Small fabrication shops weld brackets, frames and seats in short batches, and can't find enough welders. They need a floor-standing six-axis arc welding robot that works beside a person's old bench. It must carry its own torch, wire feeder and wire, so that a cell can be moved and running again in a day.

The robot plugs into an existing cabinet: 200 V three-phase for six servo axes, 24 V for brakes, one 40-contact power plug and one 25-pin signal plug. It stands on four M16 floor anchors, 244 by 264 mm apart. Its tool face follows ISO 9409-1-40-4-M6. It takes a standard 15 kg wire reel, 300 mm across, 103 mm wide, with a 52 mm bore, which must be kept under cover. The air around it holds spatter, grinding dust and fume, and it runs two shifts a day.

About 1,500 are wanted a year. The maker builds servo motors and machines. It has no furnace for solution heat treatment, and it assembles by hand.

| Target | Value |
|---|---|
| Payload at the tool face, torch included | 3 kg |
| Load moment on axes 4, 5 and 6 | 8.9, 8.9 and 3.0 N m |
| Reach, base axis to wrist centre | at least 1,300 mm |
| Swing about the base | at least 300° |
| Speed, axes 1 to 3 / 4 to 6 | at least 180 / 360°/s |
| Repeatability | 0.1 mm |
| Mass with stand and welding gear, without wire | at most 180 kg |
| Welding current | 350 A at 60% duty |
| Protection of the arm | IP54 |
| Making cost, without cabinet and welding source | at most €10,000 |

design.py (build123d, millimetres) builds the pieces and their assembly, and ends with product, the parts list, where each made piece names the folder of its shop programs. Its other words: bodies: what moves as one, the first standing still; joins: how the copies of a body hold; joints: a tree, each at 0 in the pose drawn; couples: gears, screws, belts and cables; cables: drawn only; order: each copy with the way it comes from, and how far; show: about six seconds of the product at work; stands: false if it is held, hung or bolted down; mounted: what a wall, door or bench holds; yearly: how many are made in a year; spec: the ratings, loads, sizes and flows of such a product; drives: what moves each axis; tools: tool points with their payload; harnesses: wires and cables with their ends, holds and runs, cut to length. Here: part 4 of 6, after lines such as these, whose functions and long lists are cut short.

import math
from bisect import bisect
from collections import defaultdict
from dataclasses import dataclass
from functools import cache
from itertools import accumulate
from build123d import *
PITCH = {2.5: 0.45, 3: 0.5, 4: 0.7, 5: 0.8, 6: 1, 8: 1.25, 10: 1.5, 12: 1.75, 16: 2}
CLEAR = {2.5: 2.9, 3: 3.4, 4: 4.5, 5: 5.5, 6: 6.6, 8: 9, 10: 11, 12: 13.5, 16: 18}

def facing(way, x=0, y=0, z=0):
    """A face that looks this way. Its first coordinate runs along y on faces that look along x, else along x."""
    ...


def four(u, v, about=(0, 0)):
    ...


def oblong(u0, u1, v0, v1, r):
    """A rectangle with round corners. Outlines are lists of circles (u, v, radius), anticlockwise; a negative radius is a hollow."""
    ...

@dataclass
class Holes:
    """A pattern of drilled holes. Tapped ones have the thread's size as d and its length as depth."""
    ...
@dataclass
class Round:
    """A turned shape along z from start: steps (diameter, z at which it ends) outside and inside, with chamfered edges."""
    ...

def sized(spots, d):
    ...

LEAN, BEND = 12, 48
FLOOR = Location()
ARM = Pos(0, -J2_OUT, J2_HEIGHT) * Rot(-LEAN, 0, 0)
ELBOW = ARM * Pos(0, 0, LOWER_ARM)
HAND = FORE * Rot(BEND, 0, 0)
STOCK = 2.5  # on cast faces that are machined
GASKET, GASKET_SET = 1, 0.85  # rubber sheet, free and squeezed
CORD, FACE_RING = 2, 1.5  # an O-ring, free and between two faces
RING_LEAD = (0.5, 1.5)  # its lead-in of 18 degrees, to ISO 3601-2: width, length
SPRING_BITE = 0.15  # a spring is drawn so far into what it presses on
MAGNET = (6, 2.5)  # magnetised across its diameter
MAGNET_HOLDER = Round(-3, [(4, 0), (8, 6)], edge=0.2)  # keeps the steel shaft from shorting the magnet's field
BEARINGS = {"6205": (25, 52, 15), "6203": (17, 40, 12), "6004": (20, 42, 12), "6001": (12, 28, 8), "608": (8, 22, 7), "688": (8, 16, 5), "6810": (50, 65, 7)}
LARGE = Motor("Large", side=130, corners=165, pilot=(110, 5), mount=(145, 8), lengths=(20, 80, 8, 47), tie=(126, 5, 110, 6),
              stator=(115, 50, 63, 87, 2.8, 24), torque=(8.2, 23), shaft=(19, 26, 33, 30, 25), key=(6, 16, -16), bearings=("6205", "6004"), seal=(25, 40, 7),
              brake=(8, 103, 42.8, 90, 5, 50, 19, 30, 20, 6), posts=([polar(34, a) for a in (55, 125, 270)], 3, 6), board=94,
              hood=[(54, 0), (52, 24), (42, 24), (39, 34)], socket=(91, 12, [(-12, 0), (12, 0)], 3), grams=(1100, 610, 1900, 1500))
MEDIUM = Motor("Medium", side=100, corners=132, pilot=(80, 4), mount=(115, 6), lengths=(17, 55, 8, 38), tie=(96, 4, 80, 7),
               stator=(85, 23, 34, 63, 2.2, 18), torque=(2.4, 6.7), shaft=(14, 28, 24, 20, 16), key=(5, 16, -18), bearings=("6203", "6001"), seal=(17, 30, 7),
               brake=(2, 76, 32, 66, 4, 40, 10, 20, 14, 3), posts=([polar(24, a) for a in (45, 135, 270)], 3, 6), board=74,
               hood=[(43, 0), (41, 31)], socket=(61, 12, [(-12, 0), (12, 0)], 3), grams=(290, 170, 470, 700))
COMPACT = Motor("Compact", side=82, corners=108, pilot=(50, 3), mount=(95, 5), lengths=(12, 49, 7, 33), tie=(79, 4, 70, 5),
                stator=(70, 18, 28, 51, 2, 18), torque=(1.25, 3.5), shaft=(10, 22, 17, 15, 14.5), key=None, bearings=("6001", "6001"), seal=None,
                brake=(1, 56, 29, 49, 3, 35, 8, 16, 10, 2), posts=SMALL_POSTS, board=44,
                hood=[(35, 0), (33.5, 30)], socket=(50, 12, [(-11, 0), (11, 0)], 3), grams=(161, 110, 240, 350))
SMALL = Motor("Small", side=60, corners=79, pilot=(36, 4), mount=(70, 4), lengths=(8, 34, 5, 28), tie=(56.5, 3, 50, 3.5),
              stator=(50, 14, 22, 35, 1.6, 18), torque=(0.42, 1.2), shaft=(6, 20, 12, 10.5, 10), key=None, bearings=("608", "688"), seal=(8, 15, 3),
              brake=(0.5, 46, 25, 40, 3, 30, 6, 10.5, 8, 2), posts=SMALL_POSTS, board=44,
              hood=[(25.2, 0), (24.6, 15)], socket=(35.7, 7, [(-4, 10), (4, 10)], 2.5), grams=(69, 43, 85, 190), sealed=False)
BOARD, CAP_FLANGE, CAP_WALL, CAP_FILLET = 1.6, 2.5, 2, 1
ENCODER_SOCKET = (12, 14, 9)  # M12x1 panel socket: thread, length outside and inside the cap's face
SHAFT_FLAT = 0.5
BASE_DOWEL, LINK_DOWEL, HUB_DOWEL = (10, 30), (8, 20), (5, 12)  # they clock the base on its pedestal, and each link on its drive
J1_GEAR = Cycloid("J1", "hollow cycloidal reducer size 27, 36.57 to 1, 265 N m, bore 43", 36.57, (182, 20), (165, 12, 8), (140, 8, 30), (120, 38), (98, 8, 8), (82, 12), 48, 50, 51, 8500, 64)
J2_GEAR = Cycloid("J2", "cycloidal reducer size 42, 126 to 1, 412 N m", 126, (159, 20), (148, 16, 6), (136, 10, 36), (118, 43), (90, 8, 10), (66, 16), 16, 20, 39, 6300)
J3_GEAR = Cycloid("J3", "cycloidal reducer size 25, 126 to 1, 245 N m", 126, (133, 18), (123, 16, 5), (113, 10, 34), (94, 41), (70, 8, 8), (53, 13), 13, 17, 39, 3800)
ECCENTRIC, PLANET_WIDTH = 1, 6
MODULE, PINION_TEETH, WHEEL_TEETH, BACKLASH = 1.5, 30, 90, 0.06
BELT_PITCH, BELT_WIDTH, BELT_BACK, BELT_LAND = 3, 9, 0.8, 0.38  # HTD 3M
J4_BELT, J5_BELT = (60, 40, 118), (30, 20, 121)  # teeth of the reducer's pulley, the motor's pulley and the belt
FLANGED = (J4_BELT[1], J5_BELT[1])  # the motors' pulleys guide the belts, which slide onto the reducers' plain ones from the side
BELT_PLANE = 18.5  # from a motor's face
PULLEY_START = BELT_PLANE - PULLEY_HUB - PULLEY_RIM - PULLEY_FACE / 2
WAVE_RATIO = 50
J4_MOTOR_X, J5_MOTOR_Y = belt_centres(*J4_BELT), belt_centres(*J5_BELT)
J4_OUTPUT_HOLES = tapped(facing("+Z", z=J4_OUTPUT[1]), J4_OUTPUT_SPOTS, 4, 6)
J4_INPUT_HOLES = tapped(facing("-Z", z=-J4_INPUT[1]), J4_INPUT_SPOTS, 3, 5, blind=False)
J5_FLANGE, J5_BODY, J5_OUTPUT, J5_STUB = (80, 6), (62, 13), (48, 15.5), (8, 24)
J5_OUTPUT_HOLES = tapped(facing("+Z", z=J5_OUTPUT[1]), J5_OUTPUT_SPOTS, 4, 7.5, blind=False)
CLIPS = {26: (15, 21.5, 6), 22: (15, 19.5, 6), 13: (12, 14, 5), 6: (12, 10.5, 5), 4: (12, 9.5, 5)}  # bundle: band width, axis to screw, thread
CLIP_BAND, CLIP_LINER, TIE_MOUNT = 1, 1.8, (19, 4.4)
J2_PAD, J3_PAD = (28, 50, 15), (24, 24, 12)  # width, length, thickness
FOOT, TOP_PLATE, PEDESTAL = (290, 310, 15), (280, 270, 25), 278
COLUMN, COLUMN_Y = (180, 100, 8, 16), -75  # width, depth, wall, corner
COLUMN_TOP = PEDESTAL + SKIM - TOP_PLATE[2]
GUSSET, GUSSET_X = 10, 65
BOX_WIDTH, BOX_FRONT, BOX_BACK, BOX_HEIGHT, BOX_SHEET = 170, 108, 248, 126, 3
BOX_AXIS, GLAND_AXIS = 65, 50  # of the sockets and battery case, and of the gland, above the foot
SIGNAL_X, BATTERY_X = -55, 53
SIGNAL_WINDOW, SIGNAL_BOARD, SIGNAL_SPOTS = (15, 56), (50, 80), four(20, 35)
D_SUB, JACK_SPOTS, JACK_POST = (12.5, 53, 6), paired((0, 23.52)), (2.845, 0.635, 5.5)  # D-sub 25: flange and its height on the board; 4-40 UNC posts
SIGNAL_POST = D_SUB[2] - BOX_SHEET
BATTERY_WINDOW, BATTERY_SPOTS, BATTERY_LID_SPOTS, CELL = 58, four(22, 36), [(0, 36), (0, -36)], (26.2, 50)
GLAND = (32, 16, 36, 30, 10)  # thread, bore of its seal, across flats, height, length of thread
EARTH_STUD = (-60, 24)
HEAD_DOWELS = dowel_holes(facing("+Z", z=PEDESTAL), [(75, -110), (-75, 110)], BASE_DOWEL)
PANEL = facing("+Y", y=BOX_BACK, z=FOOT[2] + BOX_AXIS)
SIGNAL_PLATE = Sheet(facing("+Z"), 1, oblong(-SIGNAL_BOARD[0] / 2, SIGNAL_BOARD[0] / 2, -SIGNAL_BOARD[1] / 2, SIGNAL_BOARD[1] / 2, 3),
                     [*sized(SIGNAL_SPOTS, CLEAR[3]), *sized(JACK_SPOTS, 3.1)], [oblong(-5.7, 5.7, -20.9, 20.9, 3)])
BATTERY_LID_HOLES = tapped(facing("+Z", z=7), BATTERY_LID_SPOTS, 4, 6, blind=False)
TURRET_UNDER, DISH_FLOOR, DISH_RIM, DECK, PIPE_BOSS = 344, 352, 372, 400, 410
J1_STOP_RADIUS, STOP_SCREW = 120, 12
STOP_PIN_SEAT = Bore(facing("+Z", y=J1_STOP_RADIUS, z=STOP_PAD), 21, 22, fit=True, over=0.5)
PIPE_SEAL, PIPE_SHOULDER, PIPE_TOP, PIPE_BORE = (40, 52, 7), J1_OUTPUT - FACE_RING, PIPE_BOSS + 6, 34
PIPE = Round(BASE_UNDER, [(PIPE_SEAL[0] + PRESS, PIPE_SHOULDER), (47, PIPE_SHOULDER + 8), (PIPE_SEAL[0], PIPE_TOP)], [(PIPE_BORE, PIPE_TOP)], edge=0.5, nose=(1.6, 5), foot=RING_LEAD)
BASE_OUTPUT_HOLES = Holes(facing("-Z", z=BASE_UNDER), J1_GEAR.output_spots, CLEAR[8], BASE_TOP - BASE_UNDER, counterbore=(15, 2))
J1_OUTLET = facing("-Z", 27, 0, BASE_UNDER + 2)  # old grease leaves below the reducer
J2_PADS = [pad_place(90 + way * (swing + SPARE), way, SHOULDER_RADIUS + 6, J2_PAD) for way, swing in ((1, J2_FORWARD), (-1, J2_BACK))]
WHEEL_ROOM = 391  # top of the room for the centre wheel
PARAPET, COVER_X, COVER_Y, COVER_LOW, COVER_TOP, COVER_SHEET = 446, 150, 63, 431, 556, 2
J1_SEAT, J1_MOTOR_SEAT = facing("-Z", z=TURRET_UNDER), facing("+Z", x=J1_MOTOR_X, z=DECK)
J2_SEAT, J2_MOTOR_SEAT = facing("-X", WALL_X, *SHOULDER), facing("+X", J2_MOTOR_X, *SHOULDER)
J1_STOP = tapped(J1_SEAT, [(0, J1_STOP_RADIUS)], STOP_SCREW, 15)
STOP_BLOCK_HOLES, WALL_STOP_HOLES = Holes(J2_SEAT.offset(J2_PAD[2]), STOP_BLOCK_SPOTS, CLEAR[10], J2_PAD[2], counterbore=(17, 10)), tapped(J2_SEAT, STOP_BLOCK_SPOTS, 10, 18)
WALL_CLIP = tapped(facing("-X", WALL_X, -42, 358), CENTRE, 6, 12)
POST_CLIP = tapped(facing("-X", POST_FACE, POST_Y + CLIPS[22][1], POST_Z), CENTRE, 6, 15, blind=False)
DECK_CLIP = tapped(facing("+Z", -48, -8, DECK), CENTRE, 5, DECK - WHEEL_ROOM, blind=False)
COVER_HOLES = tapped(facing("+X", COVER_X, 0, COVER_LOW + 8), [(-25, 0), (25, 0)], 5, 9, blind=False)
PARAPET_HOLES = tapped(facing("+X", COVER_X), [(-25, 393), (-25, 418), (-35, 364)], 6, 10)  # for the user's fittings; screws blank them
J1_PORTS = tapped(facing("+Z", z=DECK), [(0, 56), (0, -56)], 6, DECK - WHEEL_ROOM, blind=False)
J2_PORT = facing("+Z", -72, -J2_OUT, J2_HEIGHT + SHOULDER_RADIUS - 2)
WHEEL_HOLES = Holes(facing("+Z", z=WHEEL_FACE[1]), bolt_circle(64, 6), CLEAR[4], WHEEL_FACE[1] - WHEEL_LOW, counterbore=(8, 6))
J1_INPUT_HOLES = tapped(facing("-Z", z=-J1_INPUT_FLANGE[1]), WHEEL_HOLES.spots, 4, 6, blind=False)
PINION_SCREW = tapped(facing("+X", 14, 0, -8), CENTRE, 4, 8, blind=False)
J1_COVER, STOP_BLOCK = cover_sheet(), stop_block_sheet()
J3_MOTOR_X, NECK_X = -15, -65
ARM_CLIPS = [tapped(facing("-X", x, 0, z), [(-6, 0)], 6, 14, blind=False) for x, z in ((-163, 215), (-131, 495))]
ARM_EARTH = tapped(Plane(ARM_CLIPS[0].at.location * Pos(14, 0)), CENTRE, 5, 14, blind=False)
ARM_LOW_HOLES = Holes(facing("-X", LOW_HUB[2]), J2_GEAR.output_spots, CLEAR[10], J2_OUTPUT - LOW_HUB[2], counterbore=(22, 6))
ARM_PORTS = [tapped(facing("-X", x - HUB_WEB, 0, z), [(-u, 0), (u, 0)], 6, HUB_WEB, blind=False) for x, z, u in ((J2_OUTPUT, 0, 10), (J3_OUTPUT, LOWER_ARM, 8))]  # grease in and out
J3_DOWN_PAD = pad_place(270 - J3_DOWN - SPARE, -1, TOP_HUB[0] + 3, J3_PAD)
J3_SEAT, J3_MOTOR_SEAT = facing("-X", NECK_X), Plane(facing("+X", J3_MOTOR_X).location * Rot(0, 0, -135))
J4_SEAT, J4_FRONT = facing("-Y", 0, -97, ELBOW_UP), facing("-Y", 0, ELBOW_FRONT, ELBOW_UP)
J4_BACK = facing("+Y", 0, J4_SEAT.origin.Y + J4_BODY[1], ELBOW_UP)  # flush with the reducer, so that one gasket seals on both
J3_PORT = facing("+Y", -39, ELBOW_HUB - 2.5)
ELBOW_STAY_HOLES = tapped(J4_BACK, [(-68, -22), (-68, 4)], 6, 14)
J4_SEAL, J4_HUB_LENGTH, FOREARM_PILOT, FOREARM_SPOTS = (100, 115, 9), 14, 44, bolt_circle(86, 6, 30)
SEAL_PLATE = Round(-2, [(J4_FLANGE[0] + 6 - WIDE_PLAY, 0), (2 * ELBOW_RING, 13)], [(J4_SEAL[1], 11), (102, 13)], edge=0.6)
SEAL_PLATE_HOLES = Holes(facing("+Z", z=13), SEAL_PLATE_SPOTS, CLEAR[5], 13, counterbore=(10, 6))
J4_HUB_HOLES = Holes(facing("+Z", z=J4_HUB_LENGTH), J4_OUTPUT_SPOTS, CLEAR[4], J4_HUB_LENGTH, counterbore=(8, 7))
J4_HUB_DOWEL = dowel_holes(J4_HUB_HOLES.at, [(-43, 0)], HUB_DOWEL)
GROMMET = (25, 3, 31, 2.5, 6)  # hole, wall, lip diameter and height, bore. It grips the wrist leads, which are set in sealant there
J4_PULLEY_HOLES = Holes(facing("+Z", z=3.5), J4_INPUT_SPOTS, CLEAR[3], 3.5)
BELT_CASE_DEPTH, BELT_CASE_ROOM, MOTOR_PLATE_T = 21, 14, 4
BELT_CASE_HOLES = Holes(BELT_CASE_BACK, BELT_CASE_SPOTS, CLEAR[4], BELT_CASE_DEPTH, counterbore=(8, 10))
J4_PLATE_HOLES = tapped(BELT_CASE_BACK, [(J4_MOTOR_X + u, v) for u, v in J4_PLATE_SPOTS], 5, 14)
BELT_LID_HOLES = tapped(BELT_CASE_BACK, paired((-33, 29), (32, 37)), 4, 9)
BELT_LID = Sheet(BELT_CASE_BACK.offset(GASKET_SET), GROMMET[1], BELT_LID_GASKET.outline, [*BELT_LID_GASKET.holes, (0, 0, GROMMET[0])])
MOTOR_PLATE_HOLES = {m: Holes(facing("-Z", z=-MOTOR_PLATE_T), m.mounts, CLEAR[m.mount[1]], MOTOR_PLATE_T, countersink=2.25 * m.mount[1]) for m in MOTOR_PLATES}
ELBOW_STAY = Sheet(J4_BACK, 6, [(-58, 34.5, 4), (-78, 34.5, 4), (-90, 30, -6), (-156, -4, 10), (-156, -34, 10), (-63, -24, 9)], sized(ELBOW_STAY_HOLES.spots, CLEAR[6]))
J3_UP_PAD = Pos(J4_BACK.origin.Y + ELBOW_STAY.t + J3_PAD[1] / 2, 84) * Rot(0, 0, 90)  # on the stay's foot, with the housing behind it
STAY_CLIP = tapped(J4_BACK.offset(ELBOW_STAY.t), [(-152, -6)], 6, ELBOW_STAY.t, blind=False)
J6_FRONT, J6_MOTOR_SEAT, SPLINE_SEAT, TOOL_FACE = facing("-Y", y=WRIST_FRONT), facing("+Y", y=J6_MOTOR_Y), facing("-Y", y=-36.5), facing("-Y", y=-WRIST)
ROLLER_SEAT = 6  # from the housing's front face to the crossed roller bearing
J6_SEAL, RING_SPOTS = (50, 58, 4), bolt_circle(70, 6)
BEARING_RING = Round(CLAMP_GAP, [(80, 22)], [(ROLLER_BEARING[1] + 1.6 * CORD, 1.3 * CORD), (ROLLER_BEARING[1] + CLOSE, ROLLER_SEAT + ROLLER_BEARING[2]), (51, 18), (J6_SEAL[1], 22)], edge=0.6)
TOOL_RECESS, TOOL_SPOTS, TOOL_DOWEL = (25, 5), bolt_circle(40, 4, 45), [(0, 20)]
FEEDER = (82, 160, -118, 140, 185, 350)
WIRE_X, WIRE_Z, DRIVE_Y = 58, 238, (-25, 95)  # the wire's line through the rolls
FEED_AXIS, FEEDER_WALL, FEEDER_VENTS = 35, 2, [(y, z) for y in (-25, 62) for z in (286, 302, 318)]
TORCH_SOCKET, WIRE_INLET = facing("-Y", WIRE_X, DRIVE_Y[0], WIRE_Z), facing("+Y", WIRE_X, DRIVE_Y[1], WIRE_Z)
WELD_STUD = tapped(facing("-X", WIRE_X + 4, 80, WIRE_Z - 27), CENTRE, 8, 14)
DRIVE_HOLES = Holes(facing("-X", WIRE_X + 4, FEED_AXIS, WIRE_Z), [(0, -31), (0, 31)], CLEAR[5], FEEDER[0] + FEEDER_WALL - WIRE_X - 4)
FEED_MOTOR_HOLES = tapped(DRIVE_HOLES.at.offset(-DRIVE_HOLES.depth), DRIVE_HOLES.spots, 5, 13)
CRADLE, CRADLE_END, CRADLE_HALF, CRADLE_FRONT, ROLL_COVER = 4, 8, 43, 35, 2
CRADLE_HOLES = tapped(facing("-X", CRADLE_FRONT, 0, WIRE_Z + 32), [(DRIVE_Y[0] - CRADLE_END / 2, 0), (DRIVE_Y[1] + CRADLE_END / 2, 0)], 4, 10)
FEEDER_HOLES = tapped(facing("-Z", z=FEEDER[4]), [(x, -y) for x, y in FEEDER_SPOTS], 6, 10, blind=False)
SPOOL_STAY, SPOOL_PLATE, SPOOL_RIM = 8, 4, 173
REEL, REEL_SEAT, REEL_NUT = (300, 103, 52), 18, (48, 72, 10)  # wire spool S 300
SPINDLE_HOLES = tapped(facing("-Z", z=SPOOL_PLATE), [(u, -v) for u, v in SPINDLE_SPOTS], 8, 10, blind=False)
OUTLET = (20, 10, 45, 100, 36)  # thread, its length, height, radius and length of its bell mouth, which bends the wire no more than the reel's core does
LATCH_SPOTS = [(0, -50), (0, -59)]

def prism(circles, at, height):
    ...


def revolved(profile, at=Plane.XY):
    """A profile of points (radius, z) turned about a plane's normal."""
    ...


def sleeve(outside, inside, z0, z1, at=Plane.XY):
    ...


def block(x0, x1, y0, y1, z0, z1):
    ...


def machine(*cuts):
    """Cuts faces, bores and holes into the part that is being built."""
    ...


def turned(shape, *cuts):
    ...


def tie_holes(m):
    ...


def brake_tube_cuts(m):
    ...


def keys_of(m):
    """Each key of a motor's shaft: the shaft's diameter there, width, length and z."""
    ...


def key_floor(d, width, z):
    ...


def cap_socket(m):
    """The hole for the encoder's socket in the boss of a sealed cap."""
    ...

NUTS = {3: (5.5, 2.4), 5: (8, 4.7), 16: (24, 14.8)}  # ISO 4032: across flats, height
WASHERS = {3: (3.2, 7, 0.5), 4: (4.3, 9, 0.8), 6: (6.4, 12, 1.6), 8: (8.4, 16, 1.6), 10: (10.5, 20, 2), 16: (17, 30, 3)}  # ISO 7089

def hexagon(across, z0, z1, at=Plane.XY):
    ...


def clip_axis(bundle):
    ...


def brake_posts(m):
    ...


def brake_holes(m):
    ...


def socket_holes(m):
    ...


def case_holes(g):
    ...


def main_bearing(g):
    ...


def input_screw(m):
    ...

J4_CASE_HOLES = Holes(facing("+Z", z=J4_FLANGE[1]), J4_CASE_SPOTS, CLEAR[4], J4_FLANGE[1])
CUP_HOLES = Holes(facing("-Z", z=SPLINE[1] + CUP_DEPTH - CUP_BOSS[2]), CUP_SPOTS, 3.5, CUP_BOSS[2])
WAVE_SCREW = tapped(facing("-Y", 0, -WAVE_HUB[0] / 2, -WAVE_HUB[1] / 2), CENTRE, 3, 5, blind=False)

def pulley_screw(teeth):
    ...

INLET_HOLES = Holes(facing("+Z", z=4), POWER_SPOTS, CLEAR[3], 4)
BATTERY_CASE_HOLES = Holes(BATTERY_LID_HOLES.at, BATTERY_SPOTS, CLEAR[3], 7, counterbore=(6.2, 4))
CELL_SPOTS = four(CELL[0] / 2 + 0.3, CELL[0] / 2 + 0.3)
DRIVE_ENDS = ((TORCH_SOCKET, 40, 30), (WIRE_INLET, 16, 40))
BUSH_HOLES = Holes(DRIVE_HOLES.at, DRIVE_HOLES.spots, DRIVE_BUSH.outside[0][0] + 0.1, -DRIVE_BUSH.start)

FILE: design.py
def make_feed_motor():
    wall = facing("+X", FEEDER[0] + FEEDER_WALL, FEED_AXIS, WIRE_Z)
    with BuildPart() as motor:
        add([prism(oblong(-38, 38, -38, 70, 20), wall, 62), sleeve(12, 0, -FEEDER_WALL, 0, wall)])
        add(sleeve(58, 0, 20, 140, facing("-Y", wall.origin.X + 33, FEED_AXIS, WIRE_Z + 38)))
        machine(FEED_MOTOR_HOLES)
    return motor.part


def make_roll_drive():
    plate = DRIVE_HOLES.at
    with BuildPart() as drive:
        add(prism(oblong(*DRIVE_Y, WIRE_Z - 40, WIRE_Z + 40, 6), facing("+X", plate.origin.X), FEEDER[0] - CRADLE - plate.origin.X))
        for u, v in four(18, 15.6):  # feed rolls and pressure rolls
            add(revolved([(0, 0), (6, 0), (6, 1), (15, 1), (15, 11), (5, 11), (5, 15), (0, 15)], Plane(plate.location * Pos(u, v))))
        for end, d, length in DRIVE_ENDS:
            add([prism(oblong(-14, 14, -14, 14, 3), end, -18), sleeve(d - 6, 0, 0, length, end)])
        add(sleeve(3, 0, -200, 50, TORCH_SOCKET), mode=Mode.SUBTRACT)
        machine(WELD_STUD, BUSH_HOLES)
    return drive.part


def cradle_block(x0, x1, wall=0):
    return block(x0, x1, DRIVE_Y[0] - CRADLE_END, DRIVE_Y[1] + CRADLE_END, WIRE_Z - CRADLE_HALF - wall, WIRE_Z + CRADLE_HALF + wall)


def make_drive_cradle():
    with BuildPart() as cradle:
        add(cradle_block(CRADLE_FRONT, FEEDER[0]))
        add(block(0, FEEDER[0] - CRADLE, *DRIVE_Y, 0, FEEDER[5]), mode=Mode.SUBTRACT)
        for end, d, length in DRIVE_ENDS:  # shrouds
            add(sleeve(d, 0, 0, length, end))
            add(sleeve(d - 6, 0, 0, length, end), mode=Mode.SUBTRACT)
        machine(BUSH_HOLES, DRIVE_HOLES, CRADLE_HOLES)
    return cradle.part


def make_roll_cover():
    lead = WELD_STUD.at.origin.Y
    with BuildPart() as cover:
        add(cradle_block(CRADLE_FRONT - ROLL_COVER, FEEDER[0] - 0.5, ROLL_COVER + 0.3))
        fillet(cover.edges().filter_by(Axis.Y).group_by(Axis.X)[0], ROLL_COVER)
        add(cradle_block(CRADLE_FRONT, FEEDER[0], 0.3), mode=Mode.SUBTRACT)
        add(block(WIRE_X - 14, FEEDER[0], lead - 14, lead + 14, 0, WIRE_Z), mode=Mode.SUBTRACT)  # notch for the welding leads
        machine(Holes(CRADLE_HOLES.at.offset(ROLL_COVER), CRADLE_HOLES.spots, CLEAR[4], ROLL_COVER))
    return cover.part


def make_spindle():
    return turned(Round(SPOOL_PLATE, [(70, SPOOL_PLATE + SPINDLE_HOLES.depth), (25, REEL_SEAT + REEL[1]), (36, REEL_SEAT + REEL[1] + 8)]), SPINDLE_HOLES)


def make_reel_hub():
    end = REEL_SEAT + REEL[1]
    return turned(Round(SPOOL_PLATE + SPINDLE_HOLES.depth, [(100, REEL_SEAT), (REEL[2] - 0.2, end), (REEL_NUT[0], end + REEL_NUT[2])], [(25.2, end), (38, end + REEL_NUT[2])]))


def make_reel():
    outside, width, bore = REEL
    with BuildPart() as reel:
        add(turned(Round(0, [(outside, 5), (outside - 40, width - 5), (outside, width)], [(bore, width)], edge=1)))
        add([sleeve(200, 76, z, z + width / 2 - 2) for z in (0, width / 2 + 2)], mode=Mode.SUBTRACT)
    return reel.part


def make_wire_outlet():
    thread, length, height, radius, flare = OUTLET
    bore, throat = 3, flare - length
    mouth = (bore / 2 + radius - math.sqrt(radius ** 2 - flare ** 2), -length)
    with BuildPart() as outlet:
        add([turned(Round(-length, [(thread, 20), (15, height)])), hexagon(24, 0, 6)])
        Hole(bore / 2)
        with BuildSketch(Plane.XZ):
            with BuildLine():
                RadiusArc(mouth, (bore / 2, throat), radius)
                Polyline((bore / 2, throat), (0, throat), (0, -length), mouth)
            make_face()
        revolve(axis=Axis.Z, mode=Mode.SUBTRACT)
    return outlet.part


def make_latch():
    """Its base, with the lever shut past centre."""
    with BuildPart() as latch:
        add([prism(oblong(-5.5, 5.5, -64, -17, 2), Plane.XY, 1), block(-5.5, 5.5, -26, -19, 0, 4), prism([(-22, 4.5, 3), (-44, 6.5, 1), (-44, 4.5, 1)], facing("+X", -7), 14)])
        with Locations(*LATCH_SPOTS):
            Hole(1.6)
    return latch.part


def make_latch_claw():
    """The sprung strip that reaches from the lever over the lid's ledge."""
    strip = [(-32, 7.5), (-18, 7.5), (-SPRING_BITE, 5), (-SPRING_BITE, 0.6), (0.7, 0.6), (0.7, 5.7), (-18, 8.3), (-32, 8.3)]
    with BuildPart() as claw:
        add(prism(sized(strip, 0), facing("+X", -5), 10))
    return claw.part


# ---------------------------------------------------------------- pieces

YELLOW, DARK, BLACK, RED = "#e2c21a paint", "#303134 paint", "#161617 paint", "#b5222a plastic"
# The four A356 links go out for T6 between casting and machining: their routes order it, but it is no machine step
STEEL, CAST_IRON, CAST_ALUMINIUM, ALUMINIUM, SHEET_ALUMINIUM = "mild steel S235", "ductile iron", "aluminium A356", "aluminium 6061-T6", "aluminium 5052-H32"
PIECES = {}


def made(material, finish, *names):
    for name in names:
        PIECES[name] = {"folder": name.lower().replace(" ", "_"), "material": material, "finish": finish}


def bought(name, sold_as, material=None, finish=None, grams=None, *threads, **more):
    given = {"material": material, "finish": finish, "grams": grams, "threads": [one for some in threads for one in some]}
    PIECES[name] = {"bought": sold_as, **{key: value for key, value in given.items() if value}, **more}


def point(frame, x=0, y=0, z=0):
    return [round(v, 3) for v in (frame * Pos(x, y, z)).position]


def heading(frame, x=0, y=0, z=1):
    return [round(v, 6) for v in ((frame * Pos(x, y, z)).position - frame.position).normalized()]


def thread(d, pitch, z0, z1, male):
    return [{"male": male, "d": d, "pitch": pitch, "from": [0, 0, z0], "to": [0, 0, z1]}]


def taps(holes):
    return [{"male": False, "d": holes.d, "pitch": PITCH[holes.d], "from": point(seat), "to": point(seat, z=-holes.depth)} for seat in holes.seats()]


made(STEEL, DARK, "Foot plate", "Head plate", "Column", "Rear gusset", "Side gusset", "Spool bracket", "Spool back", "Feeder tray")
made("steel DC01", DARK, "Connector box", "Connector lid")
made("steel DC01", YELLOW, "J1 motor cover")
made(CAST_IRON, DARK, "Base")
made(CAST_IRON, YELLOW, "Turret")
made(CAST_ALUMINIUM, YELLOW, "Lower arm", "Elbow housing", "Forearm", "Wrist housing")
made(CAST_ALUMINIUM, BLACK, "J4 belt case")
made("aluminium A380", YELLOW, "Belt cover")
made(SHEET_ALUMINIUM, YELLOW, "Cable cover", "Wrist cover")
made(SHEET_ALUMINIUM, BLACK, "J4 belt lid")
made(ALUMINIUM, YELLOW, "J4 seal plate")
made(STEEL, YELLOW, "Harness stay")
made(STEEL, "zinc steel", "Motor plate", "J4 motor plate")
made("steel DC01", "zinc steel", "Signal plate")
made(STEEL, "blackened steel", "J2 stop block")
made("structural steel S355", "blackened steel", "J1 stop pin")
made("steel C45", "steel", "Cable pipe", "J4 hub", "J5 pivot", "J6 clamp disc")
made("steel C45", "blackened steel", "J6 bearing ring", "Tool flange")
made("alloy steel 42CrMo4", "steel", "Centre wheel", "J1 pinion")
made(ALUMINIUM, "aluminium", "Magnet holder", "J4 pulley", "Guard tube", "Torch spacer", "Torch plate", "Torch arm", "Torch clamp")
made("rubber", "black rubber", "Cable gasket", "Belt gasket", "Wrist gasket", "J4 case gasket", "J4 lid gasket")
made("FR4", "green plastic", "Signal board")
made("acetal (POM)", "black plastic", "Pipe bush")
made("phenolic laminate", "black plastic", "Feeder bush", "Insulating washer")
made("PP", "#232324 plastic", "Spool case", "Spool lid")

for m in (LARGE, MEDIUM, SMALL, COMPACT):
    made(ALUMINIUM, BLACK, f"{m.name} motor flange", f"{m.name} stator tube", f"{m.name} brake tube")
    made("steel C45", "blackened steel", f"{m.name} end shield")
    made("steel C45", "steel", f"{m.name} motor shaft")
    made("PBT-GF30", RED, f"{m.name} encoder cap")
    made("FR4", "green plastic", m.piece("encoder board"))
    if m.sealed:
        made("rubber", "black rubber", f"{m.name} cap gasket")
    kit = f"frameless servo motor {m.stator[0]}x{m.stator[1]}, 200 V, {m.torque[0]} N m, peak {m.torque[1]} N m"
    bought(f"{m.name} stator", kit, "steel", "steel", m.grams[0])
    bought(f"{m.name} windings", kit, "copper", "copper", m.grams[1])
    bought(f"{m.name} rotor", kit, "steel", "blackened steel", m.grams[2])
    brake = f"spring-applied brake 24 V, {m.brake[0]} N m, bore {m.brake[6]}"
    bought(f"{m.name} brake", brake, "steel", "zinc steel", round(0.87 * m.grams[3]), taps(brake_posts(m)))
    bought(f"{m.name} brake disc", brake, "steel", "blackened steel", round(0.13 * m.grams[3]))
    socket = "M12 power flange socket with seal, 6 pins, 16 A" if m.sealed else "Micro-Fit 2x3 socket in a metal flange"
    bought(f"{m.name} power socket", socket + ", earth pin bonded to the flange", "brass", "nickel", 18 if m.sealed else 4)
    bought(m.piece("bearing spring"), "wave spring washer for bearing {}, {} x {} x {}, {} N".format(m.bearings[1], *m.spring[:3], m.spring[5]), "spring steel", "blackened steel", flexible=True)
bought("Encoder socket", "M12 panel socket with O-ring and leads, 8 pins, rear mounting", "brass", "nickel", 12, thread(ENCODER_SOCKET[0], 1, ENCODER_SOCKET[1], -1, True))
bought("Encoder socket nut", "lock nut M12x1", "brass", "nickel", None, thread(ENCODER_SOCKET[0], 1, 0, 2.5, False))
bought("Encoder magnet", f"MAGNET {MAGNET[0]}x{MAGNET[1]}")
for name, (bore, outside, width) in BEARINGS.items():
    for ring in ("inner", "outer"):
        bought(f"Bearing {name} {ring}", f"BEARING {name}" if bore < 30 else f"sealed ball bearing {name}, {bore}x{outside}x{width}", "steel", "steel")
for shaft, outside, width in (LARGE.seal, MEDIUM.seal, SMALL.seal, PIPE_SEAL, J4_SEAL, J6_SEAL):
    bought(f"Shaft seal {shaft}", f"radial shaft seal {shaft}x{outside}x{width} NBR", "rubber", "black rubber")
for g in (J1_GEAR, J2_GEAR, J3_GEAR):
    bought(f"{g.name} reducer case", g.sold_as, "steel", "blackened steel", round(0.35 * g.grams))
    bought(f"{g.name} reducer carrier", g.sold_as, "steel", "steel", round(0.33 * g.grams), taps(g.output_holes))
    bought(f"{g.name} main bearing", g.sold_as, "steel", "steel")
    bought(f"{g.name} cycloid disc", g.sold_as, "steel", "steel")
    bought(f"{g.name} crank", g.sold_as, "steel", "steel")
    bought(f"{g.name} reducer seal", g.sold_as, "rubber", "black rubber", 20)
bought("J1 input gear", J1_GEAR.sold_as, "steel", "steel", 280, taps(J1_INPUT_HOLES))
bought("J2 input gear", J2_GEAR.sold_as, "steel", "steel", 120, taps(input_screw(LARGE)))
bought("J3 input gear", J3_GEAR.sold_as, "steel", "steel", 95, taps(input_screw(MEDIUM)))
J4_UNIT, J5_UNIT, J6_UNIT = (f"strain wave reducer, {kind}, {WAVE_RATIO} to 1, {torque} N m" for kind, torque in (("hollow unit size 25", 39), ("flat unit size 17", 16), ("cup set size 14 with Oldham hub", 5.4)))
bought("J4 reducer case", J4_UNIT, "steel", "steel", 1428)
bought("J4 reducer output", J4_UNIT, "steel", "steel", 420, taps(J4_OUTPUT_HOLES))
bought("J4 reducer input", J4_UNIT, "steel", "steel", 200, taps(J4_INPUT_HOLES))
bought("J5 reducer case", J5_UNIT, "steel", "steel", 370)
bought("J5 reducer output", J5_UNIT, "steel", "steel", 100, taps(J5_OUTPUT_HOLES))
bought("J5 reducer input", J5_UNIT, "steel", "steel", 70)
bought("J6 circular spline", J6_UNIT, "steel", "steel", 45)
bought("J6 flexspline", J6_UNIT, "steel", "steel", 18)
bought("J6 wave generator", J6_UNIT, "steel", "steel", 27, taps(WAVE_SCREW))
bought("Roller bearing outer", "crossed roller bearing 30x55x10", "steel", "steel", 71)
bought("Roller bearing inner", "crossed roller bearing 30x55x10", "steel", "steel", 49)
for teeth, bore in ((J4_BELT[1], COMPACT.shaft[0]), (J5_BELT[0], J5_STUB[0]), (J5_BELT[1], SMALL.shaft[0])):
    bought(f"Pulley {teeth}", f"timing pulley HTD 3M, {teeth} teeth, bore {bore}" + ("" if teeth in FLANGED else ", without flanges"), "aluminium", "aluminium", None, taps(pulley_screw(teeth)))
for name, teeth in (("J4 belt", J4_BELT[2]), ("J5 belt", J5_BELT[2])):
    bought(name, f"timing belt HTD {teeth * BELT_PITCH}-3M-{BELT_WIDTH}", "rubber", "black rubber")
for name, size in (("J2 stop pad", J2_PAD), ("J3 stop pad", J3_PAD)):
    bought(name, "urethane buffer block {}x{}x{}, 95 Shore A".format(*size), "rubber", "black rubber")
bought("Grease nipple", "grease nipple DIN 71412 A M6x1", "steel", "zinc steel", None, thread(6, 1, 0, -5.5, True))
bought("Grease plug", "screw plug M6x1 with collar", "steel", "zinc steel", None, thread(6, 1, 0, -5.5, True))
for bundle, (wide, _, _) in CLIPS.items():
    bought(f"Clip {bundle}", f"rubber-lined P-clip {bundle}x{wide}", "steel", "zinc steel")
    bought(f"Clip liner {bundle}", f"rubber-lined P-clip {bundle}x{wide}", "rubber", "black rubber")
bought("Grommet", f"slit cable grommet NBR, hole {GROMMET[0]}, wall {GROMMET[1]}, bore {GROMMET[4]}", "rubber", "black rubber")
bought("Tie mount", "adhesive cable tie mount 19x19", "PA6", "black plastic")
bought("Gland", "cable gland M32x1.5", "brass", "nickel", 100, thread(GLAND[0], 1.5, 0, -GLAND[4], True))
bought("Gland nut", "lock nut M32x1.5", "brass", "nickel", None, thread(GLAND[0], 1.5, 0, 5, False))
bought("Power inlet", "heavy-duty bulkhead socket, size 16 B, 40 pins, 500 V 16 A", "aluminium", "grey paint", 220)
bought("Signal socket", "D-sub 25 board connector, straight, with 4-40 inserts", "steel", "nickel", 12,
       [{"male": False, "d": JACK_POST[0], "pitch": JACK_POST[1], "from": [u, v, D_SUB[2]], "to": [u, v, 0]} for u, v in JACK_SPOTS])
bought("Jack post", "D-sub jack post 4-40 UNC", "brass", "nickel", None, thread(*JACK_POST[:2], 0, -JACK_POST[2], True))
bought("Battery case", "panel battery case for 4 C cells, with leads and brass inserts", "ABS", "black plastic", 70, taps(BATTERY_LID_HOLES))
bought("Battery lid", "contact lid of the battery case", "ABS", "black plastic", 20)
bought("Cell", "alkaline cell LR14 (C) 1.5 V", "steel", "nickel", 68)
bought("Board spacer", f"spacer sleeve 3.2x6x{SIGNAL_POST}", "aluminium", "aluminium")
bought("Tool dowel", "ISO2338 6x24")
TORCH, FEEDER_UNIT, SPINDLE = "air-cooled robot MIG torch 350 A", "four-roll wire feeder 24 V 100 W with gas valve", "reel spindle 50 with friction brake"
LATCH = "toggle latch with sprung claw, 65x14"
bought("Torch body", TORCH, "brass", "chrome", 620)
bought("Torch sleeve", TORCH, "bakelite", "black plastic", 16)
bought("Torch neck", TORCH, "brass", "brass", 210)
bought("Gas nozzle", TORCH, "copper", "#6f6a5e paint", 70)
bought("Contact tip", TORCH, "copper", "copper", 30)
bought("Feeder case", FEEDER_UNIT, "aluminium", "#55575c paint", 1500, taps(FEEDER_HOLES))
bought("Feed motor", FEEDER_UNIT, "steel", BLACK, 2300, taps(FEED_MOTOR_HOLES))
bought("Roll drive", FEEDER_UNIT, "aluminium", "aluminium", 900, taps(WELD_STUD))
bought("Drive cradle", FEEDER_UNIT, "PA6-GF30", "black plastic", 170, taps(CRADLE_HOLES))
bought("Drive bush", FEEDER_UNIT, "PA6-GF30", "black plastic", 1)
bought("Roll cover", FEEDER_UNIT, "PC", "black plastic", 55)
bought("Latch", LATCH, "steel", "blackened steel")
bought("Latch claw", LATCH, "spring steel", "blackened steel", flexible=True)
bought("Spindle", SPINDLE, "steel", "zinc steel", 600, taps(SPINDLE_HOLES))
bought("Reel hub", SPINDLE, "PA6", "black plastic", 180, thread(REEL_NUT[0], 3, REEL_SEAT + REEL[1], REEL_SEAT + REEL[1] + REEL_NUT[2], True))
bought("Reel nut", "reel nut M48x3", "PA6", "black plastic", None, thread(REEL_NUT[0], 3, 0, REEL_NUT[2], False))
bought("Wire reel", "reel S 300 of 1.2 mm welding wire", "steel", "copper", 15700, prop=True)
bought("Wire outlet", "wire conduit coupling M20x1.5 with hardened bell mouth", "steel", "nickel", None, thread(OUTLET[0], 1.5, 0, -OUTLET[1], True))
bought("Outlet nut", "lock nut M20x1.5", "brass", "nickel", None, thread(OUTLET[0], 1.5, 0, 4, False))
# Socket screws are class 12.9, set in thread locker, which also seals those that open into grease; it is listed as no join
STANDARDS = {"Screw": "ISO4762", "Countersunk screw": "ISO10642", "Set screw": "ISO4026", "Bolt": "ISO4017", "Nut": "ISO4032", "Washer": "ISO7089", "Dowel": "ISO2338", "O-ring": "ORING",
             "Key": "parallel key DIN 6885 A"}
for kind, size in (("Bolt", "M16x65"), ("Nut", "M16"), ("Washer", "M16")):
    bought(f"{kind} {size}", f"{STANDARDS[kind]} {size}", finish="blackened steel")

# ---------------------------------------------------------------- where each copy goes, and in which order

PLACES, BODIES, JOINS = defaultdict(list), defaultdict(list), []
OVER, ABOUT = Rot(0, 180, 0), Rot(0, 0, 180)


def copy(name, body, place):
    if name not in PIECES:
        kind, size = name.rsplit(" ", 1)
        bought(name, f"{STANDARDS[kind]} {size}", *(("steel", "steel") if kind == "Key" else ()))
    PLACES[name].append(place)
    BODIES[body].append(f"{name}-{len(PLACES[name])}")
    return BODIES[body][-1]


def copies(name, piece):
    return [place * piece for place in PLACES[name]]


def join(first, second, how):
    JOINS.append([first, second, how])


class Bench:
    """A sub-assembly in its own frame, and the steps that put it together."""

    def __init__(self, name, body, frame=FLOOR):
        self.name, self.body, self.frame, self.steps = name, body, frame, []

    def new(self, name, at=FLOOR, body=None):
        return copy(name, body or self.body, self.frame * at)

    def step(self, names, way=(0, 0, 1), travel=250, at=FLOOR, **more):
        self.steps.append({"put": names, **(more or ({"from": heading(self.frame * at, *way), "travel": travel} if self.steps else {}))})

    def put(self, name, at=FLOOR, way=(0, 0, 1), travel=250, body=None, **more):
        one = self.new(name, at, body)
        self.step([one], way, travel, at, **more)
        return one

    def mount(self, group, way=(0, 0, 1), travel=300):
        self.steps.append({"group": group.name, "steps": group.steps})
        self.steps.append({"put": ["@" + group.name], "from": heading(group.frame, *way), "travel": travel})

    def screws(self, holes, size, length, at=FLOOR, lift=0, body=None, kind="Screw", clear=25):
        names = [self.new(f"{kind} M{size}x{length}", at * seat, body) for seat in holes.seats(lift)]
        self.step(names, travel=length + clear, at=at * holes.at.location)
        return names

    def washered(self, holes, size, length, lift, clear=25):
        self.step([self.new(f"Washer M{size}", seat) for seat in holes.seats(lift)], travel=length + clear, at=holes.at.location)
        self.screws(holes, size, length, lift=lift + WASHERS[size][2], clear=clear)

    def set_screw(self, hole, length, tip, at=FLOOR, body=None):
        """tip: how far from the shaft's axis it bears."""
        return self.screws(hole, hole.d, length, at, tip + length - math.hypot(hole.at.origin.X, hole.at.origin.Y), body, "Set screw")

    def case_ring(self, g, seat):
        self.put(f"O-ring {g.body[0]}x{CORD}", seat.location * Pos(0, 0, -CORD / 2))

    def face_ring(self, g, seat, body, way=1):
        self.put(f"O-ring {g.face_ring}x{CORD}", seat.location * Pos(0, 0, g.output[1] + FACE_RING / 2), (0, 0, way), body=body)

    def dowels(self, holes, size, into, at=FLOOR, body=None):
        for seat in holes.seats(-holes.depth):
            join(self.put("Dowel {}x{}".format(*size), at * seat, travel=60, body=body), into, "press")

    def bearing(self, name, at, inner_body, outer_body, way=(0, 0, 1)):
        rings = [self.new(f"Bearing {name} inner", at, inner_body), self.new(f"Bearing {name} outer", at, outer_body)]
        self.step(rings, way, at=at)
        return rings

    def clip(self, bundle, hole, turn=0, length=12):
        """Screws a P-clip on, and gives the hold that it is for a harness."""
        at = hole.seats()[0] * Rot(0, 0, turn)
        names = [self.new(f"Clip {bundle}", at), self.new(f"Clip liner {bundle}", at)]
        self.step(names, travel=80, at=at)
        self.screws(hole, hole.d, length, lift=2 * CLIP_BAND)
        axis = self.frame * at * clip_axis(bundle).location
        return {"by": names[1], "at": point(axis), "along": heading(axis)}

    def tie(self, on, at, bundle, travel=300):
        """Sticks a tie mount on, for a bundle that runs along its y."""
        mount = self.put("Tie mount", at, travel=travel)
        join(mount, on, "glue")
        return {"tie": mount, "at": point(self.frame * at, z=TIE_MOUNT[1] + bundle / 2), "along": heading(self.frame * at, 0, 1, 0)}

class Servo(Bench):
    """A motor as it is built up on its flange. outlet: degrees from its power socket to its encoder's."""

    def __init__(self, axis, m, body, frame, outlet=0):
        super().__init__(f"{axis} motor", body, frame)
        self.m, self.spins = m, f"{axis} rotor"
        flange = self.put(f"{m.name} motor flange")
        if m.seal:
            join(self.put(f"Shaft seal {m.seal[0]}", Pos(0, 0, m.seal_end) * OVER, (0, 0, -1)), flange, "press")

        rotor = Bench(f"{axis} motor rotor", self.spins, frame)
        self.shaft = rotor.put(f"{m.name} motor shaft")
        self.rotor = rotor.put(f"{m.name} rotor")
        join(self.rotor, self.shaft, "glue")
        front = rotor.bearing(m.bearings[0], Pos(0, 0, m.flange_end - m.front[2]), self.spins, body, (0, 0, -1))
        rear = rotor.bearing(m.bearings[1], Pos(0, 0, m.rear_z), self.spins, body)
        for inner, _ in (front, rear):
            join(inner, self.shaft, "press")
        self.mount(rotor)
        join(front[1], flange, "glue")

        stator = Bench(f"{axis} motor stator", body, frame)
        tube = stator.put(f"{m.name} stator tube")
        stack, self.windings = stator.new(f"{m.name} stator"), stator.new(f"{m.name} windings")
        stator.step([stack, self.windings])
        join(stack, tube, "glue")
        self.mount(stator)
        self.put(m.piece("bearing spring"), Pos(0, 0, m.rear_z + m.rear[2] - SPRING_BITE))
        self.put(f"{m.name} end shield")
        for d, width, length, z in keys_of(m):
            join(self.put(f"Key {width}x{width}x{length}", key_floor(d, width, z).location, travel=90, body=self.spins), self.shaft, "press")
        self.step([self.new(f"{m.name} brake"), self.new(f"{m.name} brake disc", body=self.spins)])
        self.screws(brake_holes(m), *m.brake[4:6])
        holder = self.put("Magnet holder", Pos(0, 0, m.shaft_end), body=self.spins)
        join(holder, self.shaft, "glue")
        join(self.put("Encoder magnet", Pos(0, 0, m.shaft_end + MAGNET_HOLDER.end - MAGNET[1]), body=self.spins), holder, "glue")
        self.tube = self.put(f"{m.name} brake tube")
        self.screws(tie_holes(m), *m.tie[1:3])
        self.socket = self.put(f"{m.name} power socket", way=(0, 1, 0), travel=40)
        self.screws(socket_holes(m), m.socket[3], 8 if m.sealed else 6)

        self.board = self.put(m.piece("encoder board"), brake_posts(m).at.location)
        self.board_screws = self.screws(brake_posts(m), m.posts[1], round(2 * m.posts[1]), lift=BOARD)
        turn = Rot(0, 0, outlet)
        if m.sealed:
            self.put(f"{m.name} cap gasket", Pos(0, 0, m.body_end) * turn)
            self.cap, seat = Bench(f"{axis} encoder cap", body, frame * Pos(0, 0, m.cap_z) * turn), cap_socket(m).at.location
            self.cap.put(f"{m.name} encoder cap")
            self.encoder_socket, self.plug_seat = self.cap.put("Encoder socket", seat, path=[[20 * k for k in heading(self.cap.frame * seat, z=-1)], [60 * k for k in heading(frame, z=-1)]]), self.cap.frame * seat
            self.cap.put("Encoder socket nut", seat, travel=40)
            self.mount(self.cap)
        else:
            self.put(f"{m.name} encoder cap", Pos(0, 0, m.cap_z) * turn)
        self.screws(brake_tube_cuts(m)[0], m.tie[1], 2 * m.tie[1] + 2, lift=m.cap_z - m.body_end + CAP_FLANGE)

    def pilot_ring(self):
        """Seals the pilot of a motor whose nose stands in grease."""
        self.put(f"O-ring {self.m.pilot[0]}x{CORD}", Pos(0, 0, -CORD / 2), (0, 0, -1))

    def tie_on_flat(self, degrees, bundle, turn=0):
        m = self.m
        return self.tie(self.tube, Rot(0, 0, degrees) * facing("+Y", y=m.side / 2, z=(m.shield_end + m.body_end) / 2).location * Rot(0, 0, turn), bundle)

    def pulley(self, plate, teeth):
        """A belt motor's plate and pulley."""
        m = self.m
        self.put(plate, Rot(0, 0, 90), (0, 0, -1))
        self.screws(MOTOR_PLATE_HOLES[m], m.mount[1], 2 * m.mount[1] + 2, kind="Countersunk screw")
        at = Pos(0, 0, -PULLEY_START) * OVER
        join(self.put(f"Pulley {teeth}", at, body=self.spins), self.shaft, "glue")
        self.set_screw(pulley_screw(teeth), 4, m.shaft[0] / 2 - SHAFT_FLAT, at, self.spins)


def bolt_motor(bench, axis, m, seat, length, outlet=0):
    """Builds a large or medium motor, keys its gear on and screws it to its seat."""
    servo = Servo(axis, m, bench.body, bench.frame * seat, outlet)
    servo.pilot_ring()
    servo.put("J1 pinion" if axis == "J1" else f"{axis} input gear", way=(0, 0, -1), body=servo.spins)
    servo.set_screw(PINION_SCREW if axis == "J1" else input_screw(m), 6, m.shaft[0] / 2 - 0.01, body=servo.spins)
    bench.mount(servo)
    bench.screws(Holes(facing("+Z", z=m.flange_end), m.mounts, CLEAR[m.mount[1]], m.flange_end), m.mount[1], length, seat)
    return servo


def cycloid(bench, g, seat, case_body, carrier_body, turn=0):
    width, at = main_bearing(g)[2], seat * Rot(0, 0, turn)
    return [bench.new(f"{g.name} reducer case", seat, case_body), bench.new(f"{g.name} reducer carrier", at, carrier_body),
            bench.new(f"{g.name} reducer seal", at * Pos(0, 0, g.body[2] - 0.5) * OVER, case_body),
            *[bench.new(f"{g.name} main bearing", at * Pos(0, 0, z), case_body) for z in (g.disc_start - 0.5 - width, g.disc_end + 0.5)],
            *[bench.new(f"{g.name} cycloid disc", at * Pos(x, 0, z), carrier_body) for x, z in ((ECCENTRIC, g.disc_start), (-ECCENTRIC, (g.disc_start + g.disc_end) / 2))],
            *[bench.new(f"{g.name} crank", at * Pos(u, v), carrier_body) for u, v in g.crank_spots]]


def arm_reducer(bench, g, seat, turn=0):
    """A reducer for one end of the lower arm; its dowel is pressed in while an anvil can reach the carrier's back."""
    gear = Bench(f"{g.name} reducer", "arm", bench.frame * seat.location)
    gear.step(cycloid(gear, g, FLOOR, bench.body, "arm", turn))
    gear.dowels(g.dowel_hole, LINK_DOWEL, f"{g.name} reducer carrier-1", Rot(0, 0, turn))
    return gear


SERVOS, HOLDS = {}, {}


def build_pedestal():
    stand = Bench("robot", "base")
    foot, column = stand.put("Foot plate"), stand.put("Column", Pos(0, COLUMN_Y, FOOT[2]))
    head, back = stand.put("Head plate"), COLUMN_Y + COLUMN[1] / 2
    for plate, way, z in ((foot, "+X", FOOT[2]), (head, "-X", COLUMN_TOP)):
        join(column, plate, "weld")
        for x in (-GUSSET_X, GUSSET_X):
            gusset = stand.put("Rear gusset", facing(way, x, back, z).location, (1, 0, 0))
            join(gusset, plate, "weld")
            join(gusset, column, "weld")
    for turn in (FLOOR, ABOUT):
        gusset = stand.put("Side gusset", Pos(0, COLUMN_Y) * turn * facing("-Y", COLUMN[0] / 2, 0, FOOT[2]).location, (1, 0, 0))
        join(gusset, foot, "weld")
        join(gusset, column, "weld")
    stand.dowels(HEAD_DOWELS, BASE_DOWEL, head)
    return stand


GLAND_SEAT, EARTH_SEAT = facing("-Y", 0, BOX_FRONT, FOOT[2] + GLAND_AXIS), facing("-Y", EARTH_STUD[0], BOX_FRONT, FOOT[2] + EARTH_STUD[1])
SIGNAL_SEAT, BATTERY_SEAT = PANEL.location * Pos(SIGNAL_X, 0, -BOX_SHEET - SIGNAL_POST) * OVER, PANEL.location * Pos(BATTERY_X, 0)


def build_connector_box():
    box, inside = Bench("connector box", "base"), Pos(0, 0, -BOX_SHEET) * OVER
    box.put("Connector box")
    HOLDS["gland"] = {"by": box.put("Gland", GLAND_SEAT.location), "at": point(GLAND_SEAT.location, z=GLAND[3] / 3), "along": [0, 1, 0]}
    box.put("Gland nut", GLAND_SEAT.location * inside, travel=30)
    box.put("Screw M5x16", EARTH_SEAT.location)
    box.put("Nut M5", EARTH_SEAT.location * inside, travel=30)
    box.put("Nut M5", EARTH_SEAT.location * inside * Pos(0, 0, NUTS[5][1] + 1), travel=30)
    plate = PANEL.location * Pos(SIGNAL_X, 0)
    box.put("Signal plate", plate)
    box.screws(Holes(Plane(plate), SIGNAL_SPOTS, CLEAR[3], BOX_SHEET), 3, 12, lift=SIGNAL_PLATE.t)
    box.step([box.new("Board spacer", SIGNAL_SEAT * Pos(u, v, -SIGNAL_POST)) for u, v in SIGNAL_SPOTS], travel=30, at=SIGNAL_SEAT)
    card = Bench("signal board", "base", SIGNAL_SEAT)
    join(card.put("Signal board"), card.put("Signal socket", OVER), "solder")
    box.mount(card, travel=30)
    box.step([box.new("Nut M3", SIGNAL_SEAT * Pos(u, v, BOARD)) for u, v in SIGNAL_SPOTS], travel=30, at=SIGNAL_SEAT)
    box.step([box.new("Jack post", plate * Pos(u, v, SIGNAL_PLATE.t)) for u, v in JACK_SPOTS], travel=30, at=plate)
    box.put("Power inlet", PANEL.location)
    box.screws(INLET_HOLES, 3, 8, PANEL.location)
    box.put("Battery case", BATTERY_SEAT)
    box.screws(BATTERY_CASE_HOLES, 3, 6, BATTERY_SEAT)
    top = BATTERY_LID_HOLES.at.origin.Z
    box.step([box.new("Cell", BATTERY_SEAT * (Pos(u, v, top) * OVER if k % 2 else Pos(u, v, top - CELL[1]))) for k, (u, v) in enumerate(CELL_SPOTS)], at=BATTERY_SEAT)
    box.put("Battery lid", BATTERY_SEAT)
    box.screws(BATTERY_LID_HOLES, 4, 8, BATTERY_SEAT, lift=3)
    return box


def build_base():
    turret = Bench("turret", "turret")
    casting = turret.put("Turret")
    join(turret.put(f"Shaft seal {PIPE_SEAL[0]}", Pos(0, 0, PIPE_BOSS) * OVER, (0, 0, -1)), casting, "press")
    gear, meshed = Bench("J1 reducer", "J1 input"), Rot(0, 0, 180 / WHEEL_TEETH)
    gear.step(cycloid(gear, J1_GEAR, J1_SEAT.location, "turret", "base"))
    gear.dowels(J1_GEAR.dowel_hole, LINK_DOWEL, "J1 reducer carrier-1", J1_SEAT.location, "base")
    wheel = Bench("centre wheel", "J1 input")  # its rim lies on the press for its bearing, which later slides into the turret in retaining compound
    hub = wheel.put("Centre wheel", meshed)
    wheel.put("J1 input gear", meshed * J1_SEAT.location)
    wheel.screws(WHEEL_HOLES, 4, 20, meshed)
    inner, outer = wheel.bearing("6810", Pos(0, 0, WHEEL_ROOM), "J1 input", "turret")
    join(inner, hub, "press")
    join(outer, casting, "glue")
    gear.mount(wheel)
    turret.case_ring(J1_GEAR, J1_SEAT)
    turret.mount(gear, (0, 0, -1))
    turret.screws(case_holes(J1_GEAR), 8, 35, J1_SEAT.location)
    turret.screws(J1_STOP, STOP_SCREW, 12)

    base = Bench("base", "base")
    casting = base.put("Base")
    base.put(f"O-ring {PIPE_SEAL[0]}x{CORD}", Pos(0, 0, PIPE_SHOULDER - RING_LEAD[1] - CORD / 2))
    pipe = base.put("Cable pipe")
    join(pipe, casting, "press")
    join(base.put("J1 stop pin", STOP_PIN_SEAT.at.location), casting, "press")
    base.put("Grease plug", J1_OUTLET.location)
    base.face_ring(J1_GEAR, J1_SEAT, "base", -1)
    base.mount(turret)
    base.screws(BASE_OUTPUT_HOLES, 8, 30)
    for mouth in (Pos(0, 0, PIPE.end), Pos(0, 0, PIPE.start) * OVER):
        join(base.put("Pipe bush", mouth), pipe, "press")
    return base


def fit_shoulder(robot):
    robot.body = "turret"
    SERVOS["J1"] = bolt_motor(robot, "J1", MEDIUM, J1_MOTOR_SEAT.location, 25, 90)
    for name, seat in zip(("Grease nipple", "Grease plug", "Grease nipple"), (*J1_PORTS.seats(), J2_PORT.location)):
        robot.put(name, seat, travel=40)
    HOLDS["deck"], HOLDS["post"], HOLDS["wall"] = robot.clip(13, DECK_CLIP, length=10), robot.clip(22, POST_CLIP), robot.clip(26, WALL_CLIP, 90)
    HOLDS["dish"] = robot.tie("Turret-1", Pos(-22, -140, DISH_FLOOR) * Rot(0, 0, 52), 13)
    HOLDS["gear house"] = robot.tie("Turret-1", Pos(22, 62, DECK + STOCK) * Rot(0, 0, 80), 8)
    robot.put("J1 motor cover", way=(1, 0, 0))
    robot.screws(COVER_HOLES, 5, 10, lift=COVER_SHEET)
    robot.screws(PARAPET_HOLES, 6, 8)
    robot.case_ring(J2_GEAR, J2_SEAT)
    robot.mount(arm_reducer(robot, J2_GEAR, J2_SEAT, LEAN))
    robot.screws(case_holes(J2_GEAR), 6, 30, J2_SEAT.location)
    robot.face_ring(J2_GEAR, J2_SEAT, "arm")
    stop = Bench("J2 stop", "turret")
    backing = stop.put("J2 stop block")
    for pad in J2_PADS:
        join(stop.put("J2 stop pad", STOP_BLOCK.at.location * pad), backing, "glue")
    robot.mount(stop, (-1, 0, 0))
    robot.screws(STOP_BLOCK_HOLES, 10, 20)
    SERVOS["J2"] = bolt_motor(robot, "J2", LARGE, J2_MOTOR_SEAT.location * ABOUT, 35)
    robot.body, robot.frame = "arm", ARM
    robot.put("Lower arm", way=(-1, 0, 0))
    robot.washered(ARM_LOW_HOLES, 10, 30, 0)
    robot.step([robot.new("Grease plug", seat) for port in ARM_PORTS for seat in port.seats()], (-1, 0, 0))
    HOLDS["low"], HOLDS["high"] = (robot.clip(26, hole) for hole in ARM_CLIPS)
    robot.screws(ARM_EARTH, 5, 8, lift=1)


def build_elbow():
    elbow, seat, back = Bench("elbow", "elbow", ELBOW), J4_SEAT.location, J4_BACK.offset(GASKET_SET).location
    housing, pads = elbow.put("Elbow housing"), facing("+X", NECK_X - J3_PAD[2]).location
    elbow.case_ring(J3_GEAR, J3_SEAT)
    elbow.mount(arm_reducer(elbow, J3_GEAR, J3_SEAT))
    elbow.screws(case_holes(J3_GEAR), 5, 30, J3_SEAT.location)
    join(elbow.put("J3 stop pad", pads * J3_DOWN_PAD, (0, 0, -1)), housing, "glue")
    elbow.put("Grease nipple", J3_PORT.location)
    elbow.step([elbow.new("J4 reducer case", seat), elbow.new("J4 reducer output", seat, "forearm"), elbow.new("J4 reducer input", seat, "J4 input")], at=seat)
    elbow.screws(J4_CASE_HOLES, 4, 16, seat)
    pulley = seat * J4_INPUT_HOLES.at.location
    elbow.put("J4 pulley", pulley, body="J4 input")
    elbow.screws(J4_PULLEY_HOLES, 3, 8, pulley, body="J4 input")

    elbow.put("J4 case gasket", J4_BACK.location)
    elbow.put("J4 belt case", back)
    elbow.screws(BELT_CASE_HOLES, 4, 20, back)
    SERVOS["J4"] = Servo("J4", COMPACT, "elbow", ELBOW * back * Pos(J4_MOTOR_X, 0, BELT_CASE_DEPTH + MOTOR_PLATE_T) * Rot(0, 0, 90))
    SERVOS["J4"].pulley("J4 motor plate", J4_BELT[1])
    HOLDS["J4 motor"] = SERVOS["J4"].tie_on_flat(-45, 7)
    elbow.mount(SERVOS["J4"])
    elbow.put("J4 belt", back * Pos(0, 0, BELT_CASE_DEPTH + MOTOR_PLATE_T - BELT_PLANE), in_place="threaded")  # through the window, with the motor slid in
    elbow.screws(J4_PLATE_HOLES, 5, 16, back, lift=MOTOR_PLATE_T)
    elbow.put("J4 lid gasket", back, (-1, 0, 0))
    elbow.put("J4 belt lid", back, (-1, 0, 0))
    elbow.screws(BELT_LID_HOLES, 4, 10, back, lift=GASKET_SET + BELT_LID.t)
    SERVOS["J3"] = bolt_motor(elbow, "J3", MEDIUM, J3_MOTOR_SEAT.location * Rot(0, 0, 90), 30, -90)  # its power plug points up, away from the spool case

    hub = Bench("J4 hub", "forearm", ELBOW * seat * J4_OUTPUT_HOLES.at.location)
    disc = hub.put("J4 hub")
    join(hub.put("Guard tube", Pos(0, 0, J4_HUB_LENGTH) * OVER), disc, "glue")
    hub.dowels(J4_HUB_DOWEL, HUB_DOWEL, disc)
    elbow.mount(hub)
    elbow.screws(J4_HUB_HOLES, 4, 12, seat * J4_OUTPUT_HOLES.at.location, body="forearm")
    cover = Bench("J4 seal plate", "elbow", ELBOW * J4_FRONT.location)
    plate = cover.put("J4 seal plate")
    join(cover.put(f"Shaft seal {J4_SEAL[0]}", Pos(0, 0, SEAL_PLATE.inside[0][1]) * OVER), plate, "press")
    elbow.mount(cover)
    elbow.screws(SEAL_PLATE_HOLES, 5, 16, J4_FRONT.location)
    stay = elbow.put("Harness stay", way=(-1, 0, 0))
    elbow.screws(ELBOW_STAY_HOLES, 6, 16, lift=ELBOW_STAY.t)
    join(elbow.put("J3 stop pad", pads * J3_UP_PAD, (0, 0, -1)), stay, "glue")
    HOLDS["stay"] = elbow.clip(26, STAY_CLIP, 90, 8)
    return elbow


def build_tool_head():
    head, bearing = Bench("J6 head", "flange", HAND), J6_FRONT.offset(ROLLER_SEAT).location
    ring = head.put("J6 bearing ring", J6_FRONT.location, body="wrist")
    rings = [head.new("Roller bearing outer", bearing, "wrist"), head.new("Roller bearing inner", bearing)]
    head.step(rings, (0, 1, 0))
    face = Bench("tool flange", "flange", HAND * TOOL_FACE.location)  # its dowel is pressed in first, so that the bearing doesn't take the force
    flange = face.put("Tool flange")
    join(face.put("Tool dowel", Pos(*TOOL_DOWEL[0], -7)), flange, "press")
    head.mount(face)
    join(rings[1], flange, "press")
    join(head.put(f"Shaft seal {J6_SEAL[0]}", J6_FRONT.offset(BEARING_RING.end).location * OVER, (0, 0, -1), body="wrist"), ring, "press")
    head.put("J6 clamp disc", bearing * OVER)
    head.put("J6 flexspline", SPLINE_SEAT.location, (0, 0, -1))
    head.screws(CUP_HOLES, 3, 12, SPLINE_SEAT.location)
    return head
